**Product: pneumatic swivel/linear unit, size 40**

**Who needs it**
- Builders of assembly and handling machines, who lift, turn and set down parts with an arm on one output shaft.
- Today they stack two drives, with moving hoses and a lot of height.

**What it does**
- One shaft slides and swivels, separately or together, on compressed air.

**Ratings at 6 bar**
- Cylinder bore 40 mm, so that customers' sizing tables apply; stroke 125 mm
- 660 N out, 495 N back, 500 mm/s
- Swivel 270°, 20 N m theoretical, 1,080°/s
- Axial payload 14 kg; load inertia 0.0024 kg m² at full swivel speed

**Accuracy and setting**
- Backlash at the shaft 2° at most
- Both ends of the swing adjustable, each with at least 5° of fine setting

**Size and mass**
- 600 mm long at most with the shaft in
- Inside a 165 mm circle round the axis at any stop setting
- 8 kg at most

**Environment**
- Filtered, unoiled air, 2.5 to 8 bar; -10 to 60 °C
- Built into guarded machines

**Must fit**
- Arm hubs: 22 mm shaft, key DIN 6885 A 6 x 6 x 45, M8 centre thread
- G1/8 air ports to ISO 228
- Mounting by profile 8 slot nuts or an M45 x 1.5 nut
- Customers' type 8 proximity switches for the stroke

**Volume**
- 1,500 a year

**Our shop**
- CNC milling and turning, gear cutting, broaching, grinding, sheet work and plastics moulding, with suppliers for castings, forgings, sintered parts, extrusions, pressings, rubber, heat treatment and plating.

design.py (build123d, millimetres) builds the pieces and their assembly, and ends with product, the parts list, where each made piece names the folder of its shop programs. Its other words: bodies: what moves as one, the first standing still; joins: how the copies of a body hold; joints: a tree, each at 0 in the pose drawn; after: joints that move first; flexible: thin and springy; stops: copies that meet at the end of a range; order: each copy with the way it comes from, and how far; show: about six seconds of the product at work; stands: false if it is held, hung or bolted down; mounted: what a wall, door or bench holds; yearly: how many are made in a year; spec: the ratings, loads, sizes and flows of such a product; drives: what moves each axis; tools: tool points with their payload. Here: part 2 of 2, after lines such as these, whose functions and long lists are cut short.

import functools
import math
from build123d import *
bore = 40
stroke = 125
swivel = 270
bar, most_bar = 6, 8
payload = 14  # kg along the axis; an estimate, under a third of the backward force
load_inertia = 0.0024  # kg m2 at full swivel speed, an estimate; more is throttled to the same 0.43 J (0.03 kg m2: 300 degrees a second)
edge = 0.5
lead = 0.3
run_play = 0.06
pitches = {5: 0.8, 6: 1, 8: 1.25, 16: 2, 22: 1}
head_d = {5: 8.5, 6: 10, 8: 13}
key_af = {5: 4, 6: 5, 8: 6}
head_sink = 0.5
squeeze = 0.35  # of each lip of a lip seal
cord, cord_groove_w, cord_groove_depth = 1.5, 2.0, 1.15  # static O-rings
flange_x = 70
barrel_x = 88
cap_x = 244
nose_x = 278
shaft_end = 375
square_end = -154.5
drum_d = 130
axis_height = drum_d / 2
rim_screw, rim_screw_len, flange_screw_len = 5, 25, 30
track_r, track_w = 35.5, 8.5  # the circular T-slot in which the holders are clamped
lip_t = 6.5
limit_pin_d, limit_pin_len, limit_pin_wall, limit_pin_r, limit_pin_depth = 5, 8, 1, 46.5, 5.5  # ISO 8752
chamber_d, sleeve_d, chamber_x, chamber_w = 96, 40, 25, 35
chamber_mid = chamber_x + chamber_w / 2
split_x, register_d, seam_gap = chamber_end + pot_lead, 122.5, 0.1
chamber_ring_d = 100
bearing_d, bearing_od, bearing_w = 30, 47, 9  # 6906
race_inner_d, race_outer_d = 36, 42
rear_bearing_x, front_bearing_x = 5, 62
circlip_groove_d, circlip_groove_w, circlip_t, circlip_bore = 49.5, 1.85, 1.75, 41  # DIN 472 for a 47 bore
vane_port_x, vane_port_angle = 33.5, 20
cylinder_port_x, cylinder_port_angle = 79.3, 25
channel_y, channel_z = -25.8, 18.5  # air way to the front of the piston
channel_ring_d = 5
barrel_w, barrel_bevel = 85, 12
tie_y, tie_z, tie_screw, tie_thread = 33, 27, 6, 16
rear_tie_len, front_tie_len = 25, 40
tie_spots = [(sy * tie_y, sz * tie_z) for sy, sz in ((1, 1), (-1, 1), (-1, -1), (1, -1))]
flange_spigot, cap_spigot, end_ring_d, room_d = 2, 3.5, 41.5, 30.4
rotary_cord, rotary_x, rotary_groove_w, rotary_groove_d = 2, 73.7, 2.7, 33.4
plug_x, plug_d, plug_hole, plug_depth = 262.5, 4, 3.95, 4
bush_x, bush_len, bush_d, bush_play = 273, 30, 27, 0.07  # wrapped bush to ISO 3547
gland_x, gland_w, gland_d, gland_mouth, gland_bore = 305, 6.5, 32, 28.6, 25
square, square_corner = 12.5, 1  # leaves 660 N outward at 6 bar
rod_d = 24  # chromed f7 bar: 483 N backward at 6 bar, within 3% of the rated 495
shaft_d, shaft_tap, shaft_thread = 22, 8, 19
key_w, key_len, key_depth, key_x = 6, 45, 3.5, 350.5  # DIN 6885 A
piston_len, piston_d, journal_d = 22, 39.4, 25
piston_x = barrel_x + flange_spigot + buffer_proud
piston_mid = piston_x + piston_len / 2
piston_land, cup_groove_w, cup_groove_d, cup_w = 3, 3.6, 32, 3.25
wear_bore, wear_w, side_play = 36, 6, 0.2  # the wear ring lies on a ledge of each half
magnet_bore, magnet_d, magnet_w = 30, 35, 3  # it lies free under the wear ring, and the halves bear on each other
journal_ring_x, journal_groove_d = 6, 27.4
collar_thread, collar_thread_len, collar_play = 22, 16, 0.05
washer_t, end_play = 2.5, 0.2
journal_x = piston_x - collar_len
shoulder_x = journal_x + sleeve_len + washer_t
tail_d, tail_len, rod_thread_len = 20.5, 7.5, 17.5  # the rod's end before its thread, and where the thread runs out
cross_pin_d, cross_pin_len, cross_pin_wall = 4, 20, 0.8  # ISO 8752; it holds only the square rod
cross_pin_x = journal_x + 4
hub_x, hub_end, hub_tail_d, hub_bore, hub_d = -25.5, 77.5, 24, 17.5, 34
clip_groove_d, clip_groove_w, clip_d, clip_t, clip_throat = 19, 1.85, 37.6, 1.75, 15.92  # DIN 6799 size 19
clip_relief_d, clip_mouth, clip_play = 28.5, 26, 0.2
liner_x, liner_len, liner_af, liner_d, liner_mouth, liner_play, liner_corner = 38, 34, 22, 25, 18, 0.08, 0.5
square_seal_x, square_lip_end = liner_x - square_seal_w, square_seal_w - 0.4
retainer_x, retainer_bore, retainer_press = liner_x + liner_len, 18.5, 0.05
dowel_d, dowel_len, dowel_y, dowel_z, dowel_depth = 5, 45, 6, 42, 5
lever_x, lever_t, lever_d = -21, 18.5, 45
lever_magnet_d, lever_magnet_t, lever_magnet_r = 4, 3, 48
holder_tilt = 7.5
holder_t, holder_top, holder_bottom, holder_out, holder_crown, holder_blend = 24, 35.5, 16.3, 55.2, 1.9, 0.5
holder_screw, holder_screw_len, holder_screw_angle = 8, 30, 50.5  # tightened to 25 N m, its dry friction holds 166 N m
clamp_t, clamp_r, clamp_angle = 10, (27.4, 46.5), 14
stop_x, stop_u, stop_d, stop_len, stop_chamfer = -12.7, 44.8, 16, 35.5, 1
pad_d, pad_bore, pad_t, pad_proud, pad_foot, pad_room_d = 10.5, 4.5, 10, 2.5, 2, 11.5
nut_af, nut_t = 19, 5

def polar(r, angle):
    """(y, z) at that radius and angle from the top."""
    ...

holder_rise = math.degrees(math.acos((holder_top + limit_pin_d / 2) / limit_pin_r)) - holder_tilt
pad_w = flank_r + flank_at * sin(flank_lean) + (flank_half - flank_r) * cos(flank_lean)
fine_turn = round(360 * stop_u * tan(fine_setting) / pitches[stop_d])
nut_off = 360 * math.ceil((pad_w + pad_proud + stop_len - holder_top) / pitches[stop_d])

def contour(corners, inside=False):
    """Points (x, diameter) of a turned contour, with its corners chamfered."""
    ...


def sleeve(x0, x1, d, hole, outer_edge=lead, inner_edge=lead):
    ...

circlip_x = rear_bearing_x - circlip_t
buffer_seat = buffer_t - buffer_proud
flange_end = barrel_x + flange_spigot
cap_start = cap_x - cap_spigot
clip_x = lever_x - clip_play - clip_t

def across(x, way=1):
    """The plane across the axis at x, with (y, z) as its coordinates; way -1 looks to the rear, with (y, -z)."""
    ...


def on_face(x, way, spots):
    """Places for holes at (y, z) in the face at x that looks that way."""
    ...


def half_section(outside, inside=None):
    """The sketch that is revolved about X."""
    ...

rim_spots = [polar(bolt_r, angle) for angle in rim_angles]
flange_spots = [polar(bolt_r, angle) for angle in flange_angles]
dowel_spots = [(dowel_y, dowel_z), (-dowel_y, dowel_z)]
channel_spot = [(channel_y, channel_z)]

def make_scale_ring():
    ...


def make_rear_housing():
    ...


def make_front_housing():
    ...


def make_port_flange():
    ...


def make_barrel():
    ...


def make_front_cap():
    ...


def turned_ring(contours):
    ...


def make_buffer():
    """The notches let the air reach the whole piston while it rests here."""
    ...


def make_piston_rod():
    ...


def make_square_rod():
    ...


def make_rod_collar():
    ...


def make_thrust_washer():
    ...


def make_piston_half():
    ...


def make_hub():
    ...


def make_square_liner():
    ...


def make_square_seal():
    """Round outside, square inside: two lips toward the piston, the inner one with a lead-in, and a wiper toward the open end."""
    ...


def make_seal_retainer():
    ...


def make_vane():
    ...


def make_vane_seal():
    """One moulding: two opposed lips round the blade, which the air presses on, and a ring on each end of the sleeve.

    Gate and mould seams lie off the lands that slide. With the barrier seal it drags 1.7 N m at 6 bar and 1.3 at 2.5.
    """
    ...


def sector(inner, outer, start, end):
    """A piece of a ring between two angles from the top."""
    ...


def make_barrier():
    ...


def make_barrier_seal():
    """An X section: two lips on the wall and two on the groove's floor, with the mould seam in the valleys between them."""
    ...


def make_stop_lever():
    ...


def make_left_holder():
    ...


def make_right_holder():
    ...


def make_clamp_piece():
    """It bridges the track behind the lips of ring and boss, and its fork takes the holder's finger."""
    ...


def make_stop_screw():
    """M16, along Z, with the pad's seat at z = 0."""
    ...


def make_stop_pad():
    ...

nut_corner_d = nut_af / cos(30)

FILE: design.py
nut_outside = contour([(0, nut_corner_d + 0.1, 0.6), (nut_t, nut_corner_d + 0.1, 0.6)])
nut_inside = contour([(0, stop_d, lead), (nut_t, stop_d, lead)], True)


def make_lock_nut():
    with BuildPart() as nut:
        with BuildSketch(across(0)):
            RegularPolygon(nut_af / 2, 6, major_radius=False)
        extrude(amount=nut_t)
        revolve(half_section(nut_outside, nut_inside).faces(), Axis.X, mode=Mode.INTERSECT)
    return nut.part


# ---------------------------------------------------------------- bought parts
def make_cap_screw(d, length):
    """ISO 4762."""
    with BuildPart() as screw:
        with BuildSketch(Plane.XZ):
            Polygon((0, -length), (d / 2 - 0.6, -length), (d / 2, 0.6 - length), (d / 2, 0), (head_d[d] / 2, 0), (head_d[d] / 2, 0.9 * d),
                    (head_d[d] / 2 - 0.08 * d, d), (0, d), align=None)
        revolve(axis=Axis.Z)
        with BuildSketch(Plane.XY.offset(d)):
            RegularPolygon(key_af[d] / 2, 6, major_radius=False)
        extrude(amount=-0.55 * d, mode=Mode.SUBTRACT)
    return screw.part


def make_pin(d, length):
    """ISO 2338."""
    with BuildPart() as pin:
        Cylinder(d / 2, length, align=(Align.CENTER, Align.CENTER, Align.MIN))
        chamfer(pin.edges().filter_by(GeomType.CIRCLE), d / 10)
    return pin.part


def make_spring_pin(d, length, wall):
    """ISO 8752, as it sits in its hole, with its slit toward X."""
    with BuildPart() as pin:
        add(make_pin(d, length))
        Hole(d / 2 - wall, 2 * length)
        Box(d, 0.4, length, align=(Align.MIN, Align.CENTER, Align.MIN), mode=Mode.SUBTRACT)
    return pin.part


def make_o_ring(inside_d, section):
    with BuildPart() as ring:
        Torus((inside_d + section) / 2, section / 2)
    return ring.part


def make_inner_race():
    return turned_ring(sleeve(0, bearing_w, race_inner_d, bearing_d))


def make_outer_race():
    """With the balls and both shields."""
    return turned_ring((contour([(0, bearing_od, lead), (bearing_w, bearing_od, lead)]),
                        [(0, race_outer_d), (0.4, race_outer_d), (0.4, race_inner_d + 0.1), (bearing_w - 0.4, race_inner_d + 0.1),
                         (bearing_w - 0.4, race_outer_d), (bearing_w, race_outer_d)]))


def make_circlip():
    """DIN 472, its lugs at the bottom."""
    lug_r, lug_d = circlip_bore / 2 + 0.6, 5.6
    with BuildPart() as clip:
        with BuildSketch(across(0)):
            Circle(circlip_groove_d / 2)
            Circle(circlip_bore / 2, mode=Mode.SUBTRACT)
            with Locations(polar(lug_r, 165), polar(lug_r, 195)):
                Circle(lug_d / 2)
                Circle(1.25, mode=Mode.SUBTRACT)
            add(sector(1, circlip_groove_d, 172, 188), mode=Mode.SUBTRACT)
        extrude(amount=circlip_t, dir=(1, 0, 0))
    return clip.part


def make_e_ring():
    throat_z = math.sqrt(clip_groove_d ** 2 - clip_throat ** 2) / 2
    mouth_z = math.sqrt(clip_d ** 2 - clip_mouth ** 2) / 2
    with BuildPart() as clip:
        with BuildSketch(across(0)):
            Circle(clip_d / 2)
            Circle(clip_groove_d / 2, mode=Mode.SUBTRACT)
            side = [(clip_throat / 2, 0), (clip_throat / 2, throat_z + 2), (clip_mouth / 2, mouth_z), (clip_mouth / 2, clip_d)]
            Polygon(*side, *[(-y, z) for y, z in side[::-1]], align=None, mode=Mode.SUBTRACT)
            for start, end in ((115, 172), (188, 245)):
                add(sector(clip_groove_d / 2 - 1, clip_relief_d / 2, start, end), mode=Mode.SUBTRACT)
            fillet([v for v in vertices() if abs(v.Y - mouth_z) < 0.01], 1.5)
        extrude(amount=clip_t, dir=(1, 0, 0))
    return clip.part


def make_piston_seal():
    """A U-ring whose lips open toward x = 0."""
    lips = 2 * squeeze
    return turned_ring(([(0, bore + lips), (cup_w, bore - 0.5)],
                        [(0, bore - 1.2), (cup_w / 2, bore - 3), (cup_w / 2, cup_groove_d + 3), (0, cup_groove_d + 1.4),
                         (0, cup_groove_d - lips / 2), (cup_w, cup_groove_d)]))


def make_nose_bush():
    return turned_ring(sleeve(0, bush_len, bush_d, rod_d + bush_play, edge))


def make_rod_seal():
    """A U-ring that opens toward the piston, with a wiper lip that reaches out through the nose."""
    heel, lips = gland_w - 0.2, 2 * squeeze
    outside = [(0, gland_d + lips), (heel / 2, gland_d - 0.1), (heel, gland_d - 0.3), (heel, gland_mouth - 0.8), (heel + 2.3, rod_d + 1.2)]
    inside = [(0, gland_d - 1.6), (heel / 2, gland_d - 3), (heel / 2, rod_d + 3), (0, rod_d + 1.6), (0, rod_d - lips), (heel / 2, rod_d + 0.1),
              (heel, rod_d + 0.1), (heel + 2.3, rod_d - 0.3)]
    with BuildPart() as seal:
        revolve(half_section(outside, inside).faces(), Axis.X)
    return seal.part


def make_wear_ring():
    with BuildPart() as ring:
        revolve(half_section(*sleeve(0, wear_w, bore - run_play, wear_bore, 0.2, 0.2)).faces(), Axis.X, revolution_arc=357)
    return ring.part


def make_ring_magnet():
    return turned_ring(sleeve(0, magnet_w, magnet_d, magnet_bore))


def make_lever_magnet():
    with BuildPart() as magnet:
        Cylinder(lever_magnet_d / 2, lever_magnet_t, align=(Align.CENTER, Align.CENTER, Align.MIN))
        chamfer(magnet.edges().filter_by(GeomType.CIRCLE), 0.2)
    return magnet.part


def make_key():
    with BuildPart() as key:
        with BuildSketch():
            SlotOverall(key_len, key_w)
        extrude(amount=key_w)
        chamfer(key.edges().group_by(Axis.Z)[0] + key.edges().group_by(Axis.Z)[-1], 0.25)
    return key.part


def make_plug():
    with BuildPart() as ball:
        Sphere(plug_d / 2)
    return ball.part


# ---------------------------------------------------------------- assembly
unit = Location((0, 0, axis_height))
left, right = unit * Rot(holder_tilt, 0, 0), unit * Rot(-holder_tilt, 0, 0)


def at(x, way=1):
    """On the axis at x; way -1 turns the piece end for end."""
    return unit * Location((x, 0, 0), (0, 0, 90 - 90 * way))


def facing(x, way, spots=((0, 0),), frame=unit):
    """Places whose Z points that way along the axis."""
    return [frame * place for place in on_face(x, way, spots)]


if __name__ == "__main__":
    rim_bolt = make_cap_screw(rim_screw, rim_screw_len)
    flange_bolt = make_cap_screw(rim_screw, flange_screw_len)
    rear_tie = make_cap_screw(tie_screw, rear_tie_len)
    front_tie = make_cap_screw(tie_screw, front_tie_len)
    holder_bolt = make_cap_screw(holder_screw, holder_screw_len)
    dowel = make_pin(dowel_d, dowel_len)
    inner_race, outer_race = make_inner_race(), make_outer_race()
    barrel_ring, channel_ring, journal_ring = make_o_ring(end_ring_d, cord), make_o_ring(channel_ring_d, cord), make_o_ring(journal_d, cord)
    buffer, piston_half, piston_seal = make_buffer(), make_piston_half(), make_piston_seal()
    clamp, stop, pad, nut = make_clamp_piece(), make_stop_screw(), make_stop_pad(), make_lock_nut()
    in_groove = cord_groove_depth / 2
    piston_faces = ((piston_x, 1), (piston_x + piston_len, -1))
    sides = ((left, 1), (right, -1))
    holder_seat = -holder_t + holder_screw + head_sink

    assembly = Compound(children=[
        unit * make_barrel(),  # Barrel-1
        unit * make_port_flange(),  # Port flange-1
        unit * make_front_housing(),  # Front housing-1
        unit * make_rear_housing(),  # Rear housing-1
        unit * make_scale_ring(),  # Scale ring-1
        unit * make_front_cap(),  # Front cap-1
        unit * make_barrier(),  # Barrier-1
        unit * make_barrier_seal(),  # Barrier seal-1
        at(bush_x) * make_nose_bush(),  # Nose bush-1
        at(gland_x + 0.2) * make_rod_seal(),  # Rod seal-1
        at(flange_end - buffer_seat) * buffer,  # Buffer-1
        at(cap_start + buffer_seat, -1) * buffer,  # Buffer-2
        *[at(x) * outer_race for x in (rear_bearing_x, front_bearing_x)],  # Bearing outer ring
        at(circlip_x) * make_circlip(),  # Circlip-1
        *[place * dowel for place in facing(chamber_x - dowel_depth, 1, dowel_spots)],  # Dowel
        facing(limit_pin_depth, -1, [(0, limit_pin_r)])[0] * Rot(0, 0, 90) * make_spring_pin(limit_pin_d, limit_pin_len, limit_pin_wall),  # Limit pin-1
        *[place * rim_bolt for place in facing(rim_screw + head_sink, -1, rim_spots)],  # Rim screw
        *[place * flange_bolt for place in facing(barrel_x - rim_screw - head_sink, 1, flange_spots)],  # Flange screw
        *[place * rear_tie for place in facing(flange_x + tie_screw + head_sink, -1, tie_spots)],  # Barrel screw
        *[place * front_tie for place in facing(nose_x - tie_screw - head_sink, 1, tie_spots)],  # Cap screw
        facing(split_x - in_groove, 1)[0] * make_o_ring(chamber_ring_d, cord),  # Chamber O-ring-1
        facing(rotary_x + rotary_groove_w / 2, 1)[0] * make_o_ring(bearing_d, rotary_cord),  # Hub O-ring-1
        *[facing(x, 1)[0] * barrel_ring for x in (barrel_x - in_groove, cap_x + in_groove)],  # Barrel O-ring
        *[facing(x, 1, channel_spot)[0] * channel_ring for x in (barrel_x - in_groove, cap_x + in_groove)],  # Channel O-ring
        unit * Location((plug_x, (plug_d - barrel_w) / 2 + 0.2, channel_z)) * make_plug(),  # Plug ball-1

        unit * make_hub(),  # Hub-1
        unit * make_vane(),  # Vane-1
        unit * make_vane_seal(),  # Vane seal-1
        at(liner_x) * make_square_liner(),  # Square liner-1
        at(square_seal_x) * make_square_seal(),  # Square seal-1
        at(retainer_x) * make_seal_retainer(),  # Seal retainer-1
        *[at(x) * inner_race for x in (rear_bearing_x, front_bearing_x)],  # Bearing inner ring
        unit * make_stop_lever(),  # Stop lever-1
        facing(lever_x, 1, [(0, -lever_magnet_r)])[0] * make_lever_magnet(),  # Lever magnet-1
        at(clip_x) * make_e_ring(),  # E-ring-1

        unit * make_piston_rod(),  # Piston rod-1
        unit * make_square_rod(),  # Square rod-1
        at(journal_x) * make_rod_collar(),  # Rod collar-1
        unit * Location((cross_pin_x, 0, -cross_pin_len / 2)) * make_spring_pin(cross_pin_d, cross_pin_len, cross_pin_wall),  # Cross pin-1
        unit * Location((key_x, 0, shaft_d / 2 - key_depth)) * make_key(),  # Key-1
        at(shoulder_x - washer_t) * make_thrust_washer(),  # Thrust washer-1
        *[at(x, way) * piston_half for x, way in piston_faces],  # Piston half
        *[at(x + way * (piston_land + cup_groove_w - cup_w), way) * piston_seal for x, way in piston_faces],  # Piston seal
        *[facing(x + way * (journal_ring_x + cord_groove_w / 2), 1)[0] * journal_ring for x, way in piston_faces],  # Piston O-ring
        at(piston_mid - magnet_w / 2) * make_ring_magnet(),  # Ring magnet-1
        at(piston_mid - wear_w / 2) * make_wear_ring(),  # Wear ring-1

        left * make_left_holder(),  # Left holder-1
        right * make_right_holder(),  # Right holder-1
        *[frame * Location((lip_t + clamp_t / 2, 0, 0), (-side * holder_screw_angle, 0, 90 - 90 * side)) * clamp for frame, side in sides],  # Clamp piece
        *[facing(holder_seat, -1, [polar(track_r, side * holder_screw_angle)], frame)[0] * holder_bolt for frame, side in sides],  # Holder screw
        *[frame * Location((stop_x, side * stop_u, pad_w + pad_proud)) * stop for frame, side in sides],  # Stop screw
        *[frame * Location((stop_x, side * stop_u, pad_w)) * pad for frame, side in sides],  # Stop pad
        *[frame * Location((stop_x, side * stop_u, holder_top), (0, -90, 0)) * nut for frame, side in sides],  # Lock nut
    ])


rear, front, up, down = [-1, 0, 0], [1, 0, 0], [0, 0, 1], [0, 0, -1]
on_axis = [0, 0, axis_height]
anodised, plated = "#d2d3d5 satin anodised aluminium", "#bfc1c3 satin metal"
torque = chamber_w * (chamber_d ** 2 - sleeve_d ** 2) / 8 / 1e4  # N m a bar
push = (math.pi * bore ** 2 / 4 - square ** 2) / 10  # N a bar
both_raised = {"left stop": holder_rise, "right stop": holder_rise}


def copies(name, count):
    return [f"{name}-{k + 1}" for k in range(count)]


def made(name, material, finish, **more):
    return {name: {"folder": name.lower().replace(" ", "_"), "material": material, "finish": finish, **more}}


def put(names, way, travel):
    return {"put": [names] if isinstance(names, str) else names, "from": list(way), "travel": travel}


def spot(x, r, angle):
    y, z = polar(r, angle)
    return [x, y, axis_height + z]


def stop_bodies(hand, k):
    return {f"{hand} stop": [f"{hand.title()} holder-1", f"Clamp piece-{k}", f"Holder screw-{k}"],
            f"{hand} screw": [f"Stop screw-{k}", f"Stop pad-{k}"], f"{hand} nut": [f"Lock nut-{k}"]}


def stop_joints(hand, other, k, side):
    """The holder slides from the limit pin round to the lever, wherever that stands; the screw is set with its nut backed off."""
    along = [0, *polar(1, -side * holder_tilt)]
    at_screw = {"type": "screw", "at": spot(stop_x, stop_u, side * (90 - holder_tilt)), "pitch": pitches[stop_d]}
    return [
        {"name": f"{hand} stop", "type": "hinge", "on": "frame", "moves": f"{hand} stop", "at": on_axis, "axis": [side, 0, 0],
         "range": [holder_rise - swivel, holder_rise], "after": {f"{other} stop": holder_rise, "swivel": -side * swivel / 2},
         "holds_by": [f"Clamp piece-{k}", "Scale ring-1"]},
        {"name": f"{hand} screw", "on": f"{hand} stop", "moves": f"{hand} screw", "axis": [-v for v in along], **at_screw,
         "range": [0, fine_turn], "after": {f"{hand} nut": fine_turn}, "holds_by": [f"Lock nut-{k}", f"{hand.title()} holder-1"]},
        {"name": f"{hand} nut", "on": f"{hand} screw", "moves": f"{hand} nut", "axis": along, **at_screw, "range": [0, nut_off], "comes_out": True}]


def holder_groups(name, k, side):
    along = (0, *polar(1, -side * holder_tilt))
    return [
        {"group": f"stop {k}", "steps": [{"put": [f"Stop screw-{k}"]}, put(f"Stop pad-{k}", [-v for v in along], 15)]},
        {"group": f"holder {k}", "steps": [{"put": [f"{name}-1"]}, put(f"@stop {k}", along, 30), put(f"Lock nut-{k}", along, 20)]}]


def piston_steps(k, way):
    return {"group": f"piston half {k}", "steps": [{"put": [f"Piston half-{k}"]}, put(f"Piston seal-{k}", way, 12), put(f"Piston O-ring-{k}", way, 12)]}


def thread(male, d, start, end, pitch=None):
    return {"male": male, "d": d, "pitch": pitch or pitches[d], "from": list(start), "to": list(end)}


bearing = "deep-groove ball bearing 6906-2Z, 30 x 47 x 9"
stop_thread = [thread(True, stop_d, (0, 0, 0), (0, 0, stop_len))]

# The unit has no electrics. Its supply is filtered air at 2.5 to 8 bar, from one outside 5/2 valve an axis:
# the rear G1/8 pair opens on either side of the barrier, the front pair behind and before the piston.
# The magnets in lever and piston work proximity switches that the user clips to the holders and into the top slots.
# The room round each bearing lies outside the seals; the front one bleeds through the flange's plain joint.
# All seals, bores and the liner are greased for life at assembly, so the air needs no oil.
# Lever and stops are open, and need the guard of the machine that the unit is built into.
product = {
    "name": "Pneumatic swivel/linear unit DSL-40-125-270",
    "yearly": 1500,
    "pieces": {
        **made("Barrel", "aluminium 6063-T6", anodised),
        **made("Front cap", "aluminium 6063-T6", anodised),
        **made("Port flange", "aluminium 6061-T6", anodised),
        **made("Front housing", "aluminium 6061-T6", anodised),
        **made("Rear housing", "aluminium 6061-T6", anodised),
        **made("Scale ring", "aluminium 6061-T6", anodised),
        **made("Barrier", "aluminium 6063-T6", anodised),
        **made("Barrier seal", "TPU", "#2f6f8f plastic"),
        **made("Buffer", "TPU", "#d9c9a0 plastic"),
        **made("Hub", "alloy steel 42CrMo4", plated),
        **made("Vane", "PA6-GF30", "black plastic"),
        **made("Vane seal", "TPU", "#2f6f8f plastic"),
        **made("Square liner", "phosphor bronze", "bronze"),
        **made("Square seal", "TPU", "black plastic"),
        **made("Seal retainer", "brass C360", "brass"),
        **made("Stop lever", "aluminium 6061-T6", anodised),
        **made("Piston rod", "alloy steel 42CrMo4", "chrome",
               threads=[thread(True, collar_thread, (journal_x + tail_len, 0, 0), (journal_x + rod_thread_len, 0, 0))]),
        **made("Square rod", "alloy steel 42CrMo4", "chrome"),
        **made("Rod collar", "phosphor bronze", "bronze", threads=[thread(False, collar_thread, (0, 0, 0), (collar_thread_len, 0, 0))]),
        **made("Thrust washer", "phosphor bronze", "bronze"),
        **made("Piston half", "aluminium 6061-T6", anodised),
        **made("Left holder", "cast steel", plated, threads=[thread(False, stop_d, (stop_x, stop_u, holder_bottom), (stop_x, stop_u, holder_top))]),
        **made("Right holder", "cast steel", plated, threads=[thread(False, stop_d, (stop_x, -stop_u, holder_bottom), (stop_x, -stop_u, holder_top))]),
        **made("Clamp piece", "alloy steel 42CrMo4", "zinc steel"),
        **made("Stop screw", "stainless steel 303", "#cfd0d2 satin metal", threads=stop_thread),
        **made("Stop pad", "TPU", "#d9c9a0 plastic"),
        **made("Lock nut", "free-cutting steel 11SMnPb30", "zinc steel", threads=[thread(False, stop_d, (0, 0, 0), (nut_t, 0, 0))]),
        # Balls, cage and shields are drawn as one with the outer ring
        "Bearing outer ring": {"bought": bearing, "material": "bearing steel 100Cr6", "finish": "steel", "grams": 32},
        "Bearing inner ring": {"bought": bearing, "material": "bearing steel 100Cr6", "finish": "steel", "grams": 17},
        "Circlip": {"bought": "circlip DIN 472 47 x 1.75", "material": "spring steel", "finish": "zinc steel", "flexible": True},
        "E-ring": {"bought": "E-clip DIN 6799 size 19, 37.6 x 1.75", "material": "spring steel", "finish": "zinc steel"},
        "Dowel": {"bought": f"ISO2338 {dowel_d}x{dowel_len}"},
        "Limit pin": {"bought": f"slotted spring pin ISO 8752 {limit_pin_d} x {limit_pin_len}", "material": "stainless spring steel 301", "finish": plated},
        "Cross pin": {"bought": f"slotted spring pin ISO 8752 {cross_pin_d} x {cross_pin_len}", "material": "spring steel", "finish": "blackened steel"},
        # Rim, flange, barrel and cap screws are set with medium-strength thread locker, and so is the rod collar (25 N m), whose thread it seals
        "Rim screw": {"bought": f"ISO4762 M{rim_screw}x{rim_screw_len}", "finish": "zinc steel"},
        "Flange screw": {"bought": f"ISO4762 M{rim_screw}x{flange_screw_len}", "finish": "zinc steel"},
        "Barrel screw": {"bought": f"ISO4762 M{tie_screw}x{rear_tie_len}", "finish": "zinc steel"},
        "Cap screw": {"bought": f"ISO4762 M{tie_screw}x{front_tie_len}", "finish": "zinc steel"},
        "Holder screw": {"bought": f"ISO4762 M{holder_screw}x{holder_screw_len}", "finish": "zinc steel"},
        "Chamber O-ring": {"bought": f"ORING {chamber_ring_d}x{cord}", "material": "rubber NBR"},
        "Hub O-ring": {"bought": f"ORING {bearing_d}x{rotary_cord}", "material": "rubber NBR"},
        "Barrel O-ring": {"bought": f"ORING {end_ring_d}x{cord}", "material": "rubber NBR"},
        "Channel O-ring": {"bought": f"ORING {channel_ring_d}x{cord}", "material": "rubber NBR"},
        "Piston O-ring": {"bought": f"ORING {journal_d}x{cord}", "material": "rubber NBR"},
        "Plug ball": {"bought": f"BALL {plug_d}"},
        "Lever magnet": {"bought": f"MAGNET {lever_magnet_d}x{lever_magnet_t}"},
        "Key": {"bought": "parallel key DIN 6885 A 6 x 6 x 45", "material": "steel C45", "finish": plated},
        "Nose bush": {"bought": "wrapped PTFE-lined bush ISO 3547, 24 x 27 x 30", "material": "phosphor bronze", "finish": "bronze"},
        "Rod seal": {"bought": "pneumatic rod seal with wiper 24 x 32 x 6.3, polyurethane", "material": "TPU", "finish": "#2f6f8f plastic"},
        "Piston seal": {"bought": "pneumatic piston lip seal 40 x 32 x 3.25, polyurethane", "material": "TPU", "finish": "#2f6f8f plastic"},
        "Wear ring": {"bought": "split piston guide ring 40 x 36 x 6", "material": "acetal (POM)", "finish": "white plastic"},
        "Ring magnet": {"bought": "bonded neodymium ring magnet 35 x 30 x 3", "material": "neodymium", "finish": "dark grey plastic", "grams": 4.6},
    },
    "bodies": {
        "frame": ["Barrel-1"],
        "vane": ["Hub-1", "Vane-1", "Vane seal-1", "Square liner-1", "Square seal-1", "Seal retainer-1", *copies("Bearing inner ring", 2),
                 "Stop lever-1", "Lever magnet-1", "E-ring-1"],
        # The piston turns freely on the collar's sleeve, so its lips only slide; here it is counted with the rod
        "rod": ["Piston rod-1", "Square rod-1", "Rod collar-1", "Cross pin-1", "Key-1", "Thrust washer-1", *copies("Piston half", 2),
                *copies("Piston seal", 2), *copies("Piston O-ring", 2), "Ring magnet-1", "Wear ring-1"],
        **stop_bodies("left", 1), **stop_bodies("right", 2),
    },
    "joins": [
        ["Nose bush-1", "Front cap-1", "press"], ["Plug ball-1", "Front cap-1", "press"],
        ["Buffer-1", "Port flange-1", "snap"], ["Buffer-2", "Front cap-1", "snap"],
        ["Limit pin-1", "Scale ring-1", "press"], ["Dowel-1", "Barrier-1", "press"], ["Dowel-2", "Barrier-1", "press"],
        ["Circlip-1", "Rear housing-1", "snap"],
        ["Vane-1", "Hub-1", "overmould"], ["Vane seal-1", "Vane-1", "overmould"],
        ["Square liner-1", "Hub-1", "glue"],  # retaining compound fills the hexagon's play: 1.5 degrees of backlash are left in all
        ["Square seal-1", "Hub-1", "press"], ["Seal retainer-1", "Hub-1", "press"],
        ["Bearing inner ring-1", "Hub-1", "press"], ["Bearing inner ring-2", "Hub-1", "press"],
        ["Lever magnet-1", "Stop lever-1", "glue"], ["E-ring-1", "Hub-1", "snap"],
        ["Cross pin-1", "Piston rod-1", "press"], ["Cross pin-1", "Square rod-1", "press"],
        ["Key-1", "Piston rod-1", "press"],
        ["Stop pad-1", "Stop screw-1", "snap"], ["Stop pad-2", "Stop screw-2", "snap"],
    ],
    "joints": [
        {"name": "swivel", "type": "hinge", "on": "frame", "moves": "vane", "at": on_axis, "axis": front, "range": [-swivel / 2, swivel / 2],
         "after": both_raised},
        {"name": "stroke", "type": "slide", "on": "vane", "moves": "rod", "at": on_axis, "axis": front, "range": [0, stroke]},
        *stop_joints("left", "right", 1, 1), *stop_joints("right", "left", 2, -1),
    ],
    "stops": [
        {"joint": "swivel", "at": swivel / 2, "between": ["Stop lever-1", "Stop pad-1"]},
        {"joint": "swivel", "at": -swivel / 2, "between": ["Stop lever-1", "Stop pad-2"]},
        {"joint": "stroke", "at": 0, "between": ["Piston half-1", "Buffer-1"]},
        {"joint": "stroke", "at": stroke, "between": ["Piston half-2", "Buffer-2"]},
        {"joint": "left stop", "at": holder_rise, "between": ["Left holder-1", "Limit pin-1"]},
        {"joint": "right stop", "at": holder_rise, "between": ["Right holder-1", "Limit pin-1"]},
    ],
    "drives": [
        {"joint": "swivel", "by": ["Rear housing-1", "Vane-1"], "rated": round(torque * bar, 1), "peak": round(torque * most_bar, 1), "speed": 1080},  # theoretical
        # Rated outward; backward it gives 483 N. The barrel stands still while the rod swivels in it: the axes aren't coupled
        {"joint": "stroke", "by": ["Barrel-1", "Piston half-1"], "rated": round(push * bar), "peak": round(push * most_bar), "speed": 500, "with": "swivel"},
    ],
    "tools": [{"on": "Piston rod-1", "at": [shaft_end, 0, axis_height], "payload_kg": payload}],
    "order": [
        {"put": ["Barrel-1"]},
        {"group": "flange", "steps": [
            {"put": ["Port flange-1"]}, put("Hub O-ring-1", rear, 10), put(["Buffer-1", "Barrel O-ring-1", "Channel O-ring-1"], front, 10)]},
        put("@flange", rear, 20), put(copies("Barrel screw", 4), rear, 40),
        piston_steps(1, rear), piston_steps(2, front),
        {"group": "piston", "steps": [
            {"put": ["Rod collar-1"]}, put("@piston half 1", front, 30), put("Ring magnet-1", front, 20), put("Wear ring-1", front, 20),
            put("@piston half 2", front, 20)]},
        {"group": "rod", "steps": [
            {"put": ["Piston rod-1"]}, put("Thrust washer-1", rear, 40), put("Square rod-1", rear, 30), put("Cross pin-1", up, 30),
            put("@piston", rear, 280)]},
        put("@rod", front, 410),
        # A thimble covers keyway and shoulder while the cap goes on
        {"group": "cap", "steps": [
            {"put": ["Front cap-1"]}, put("Nose bush-1", rear, 70), put("Rod seal-1", front, 15), put("Plug ball-1", (0, -1, 0), 10),
            put(["Buffer-2", "Barrel O-ring-2", "Channel O-ring-2"], rear, 10)]},
        put("@cap", front, 140), put(copies("Cap screw", 4), front, 50), put("Key-1", up, 10),
        # Vane and seal are moulded in place, not pushed on
        {"group": "rotor", "steps": [{"put": ["Hub-1"]}, put("Vane-1", rear, 90), put("Vane seal-1", down, 70)]},
        {"group": "barrier", "steps": [{"put": ["Barrier-1"]}, put(copies("Dowel", 2), rear, 50), put("Barrier seal-1", (0, 1, 0), 20)]},
        {"group": "liner", "steps": [{"put": ["Square liner-1"]}, put("Square seal-1", rear, 10)]},
        {"group": "scale", "steps": [{"put": ["Scale ring-1"]}, put("Limit pin-1", rear, 10)]},
        {"group": "lever", "steps": [{"put": ["Stop lever-1"]}, put("Lever magnet-1", rear, 10)]},
        *holder_groups("Left holder", 1, 1), *holder_groups("Right holder", 2, -1),
        {"group": "drum", "steps": [
            # Barrier and rotor go into the open pot, in view; the lid passes no seal
            {"put": ["Rear housing-1"]}, put("@barrier", front, 50), put("@rotor", front, 95), put("Chamber O-ring-1", front, 20),
            put("Front housing-1", front, 40), put(["Bearing outer ring-2", "Bearing inner ring-2"], front, 20),
            # The liner goes in with its peg holes in line with the master gap
            put("@liner", front, 55), put("Seal retainer-1", front, 15),
            # Turned rear end up: the clamp pieces lie still on the track's floor until their holders follow the ring
            put(["Bearing outer ring-1", "Bearing inner ring-1"], rear, 45), put("Circlip-1", rear, 35),
            put("Clamp piece-1", (0, *polar(1, holder_screw_angle - holder_tilt)), 45),
            put("Clamp piece-2", (0, *polar(1, holder_tilt - holder_screw_angle)), 45),
            put("@scale", rear, 50), put(copies("Rim screw", 6), rear, 35),
            put("@holder 1", rear, 45), put("Holder screw-1", rear, 45), put("@holder 2", rear, 45), put("Holder screw-2", rear, 45),
            put("@lever", rear, 40), put("E-ring-1", down, 35)]},
        # The drum slides on in the open, along a rod that piston and nose bush guide, with the lever opposite the key
        put("@drum", rear, 245), put(copies("Flange screw", 6), front, 40),
    ],
    "show": [
        {"move": both_raised, "seconds": 0.7},
        {"move": {"swivel": -swivel / 2}, "seconds": 0.7},
        {"move": {"stroke": stroke}, "seconds": 0.7},
        {"move": {"stroke": 0}, "seconds": 0.6},
        {"move": {"swivel": swivel / 2}, "seconds": 1.1},
        {"move": {"stroke": stroke}, "seconds": 0.7},
        {"move": {"stroke": 0, "swivel": 0}, "seconds": 0.9},
        {"move": {"left stop": 0, "right stop": 0}, "seconds": 0.6},
    ],
    "stands": False,
    "mounted": ["Barrel-1"],
    "spec": {
        "grams": 7125,
        "load_inertia_kg_m2": load_inertia,
        "grease": "lithium soap pneumatic grease NLGI 2 on all seals, bores and the liner",
        "shore_a": {"Vane seal": 80, "Barrier seal": 80, "Square seal": 90, "Buffer": 95, "Stop pad": 98},
        "size": [shaft_end - square_end, drum_d, drum_d],
        "mates": [["Rear housing-1", "G1/8"], ["Port flange-1", "G1/8"], ["Front cap-1", "M45x1.5"], ["Square rod-1", "M6"], ["Piston rod-1", "M8"]],
        "loads": [
            {"joint": "swivel", "newton_metres": 20},
            {"joint": "stroke", "newtons": 660},
            {"in": "Barrel-1", "bar": most_bar},
            {"in": "Rear housing-1", "bar": most_bar},
        ],
        "flows": [
            {"of": "air", "bar": most_bar, "in": spot(vane_port_x, drum_d / 2 - 3, vane_port_angle), "out": spot(chamber_mid, 35, 90), "bore": 3},
            {"of": "air", "bar": most_bar, "in": spot(vane_port_x, drum_d / 2 - 3, -vane_port_angle), "out": spot(chamber_mid, 35, -90), "bore": 3},
            {"of": "air", "bar": most_bar, "in": spot(cylinder_port_x, drum_d / 2 - 3, cylinder_port_angle), "out": spot(hub_end + 3, 11, 0), "bore": 3},
            {"of": "air", "bar": most_bar, "in": spot(cylinder_port_x, drum_d / 2 - 3, -cylinder_port_angle), "out": spot(cap_x - 50, 16, 0), "bore": 3},
        ],
    },
}
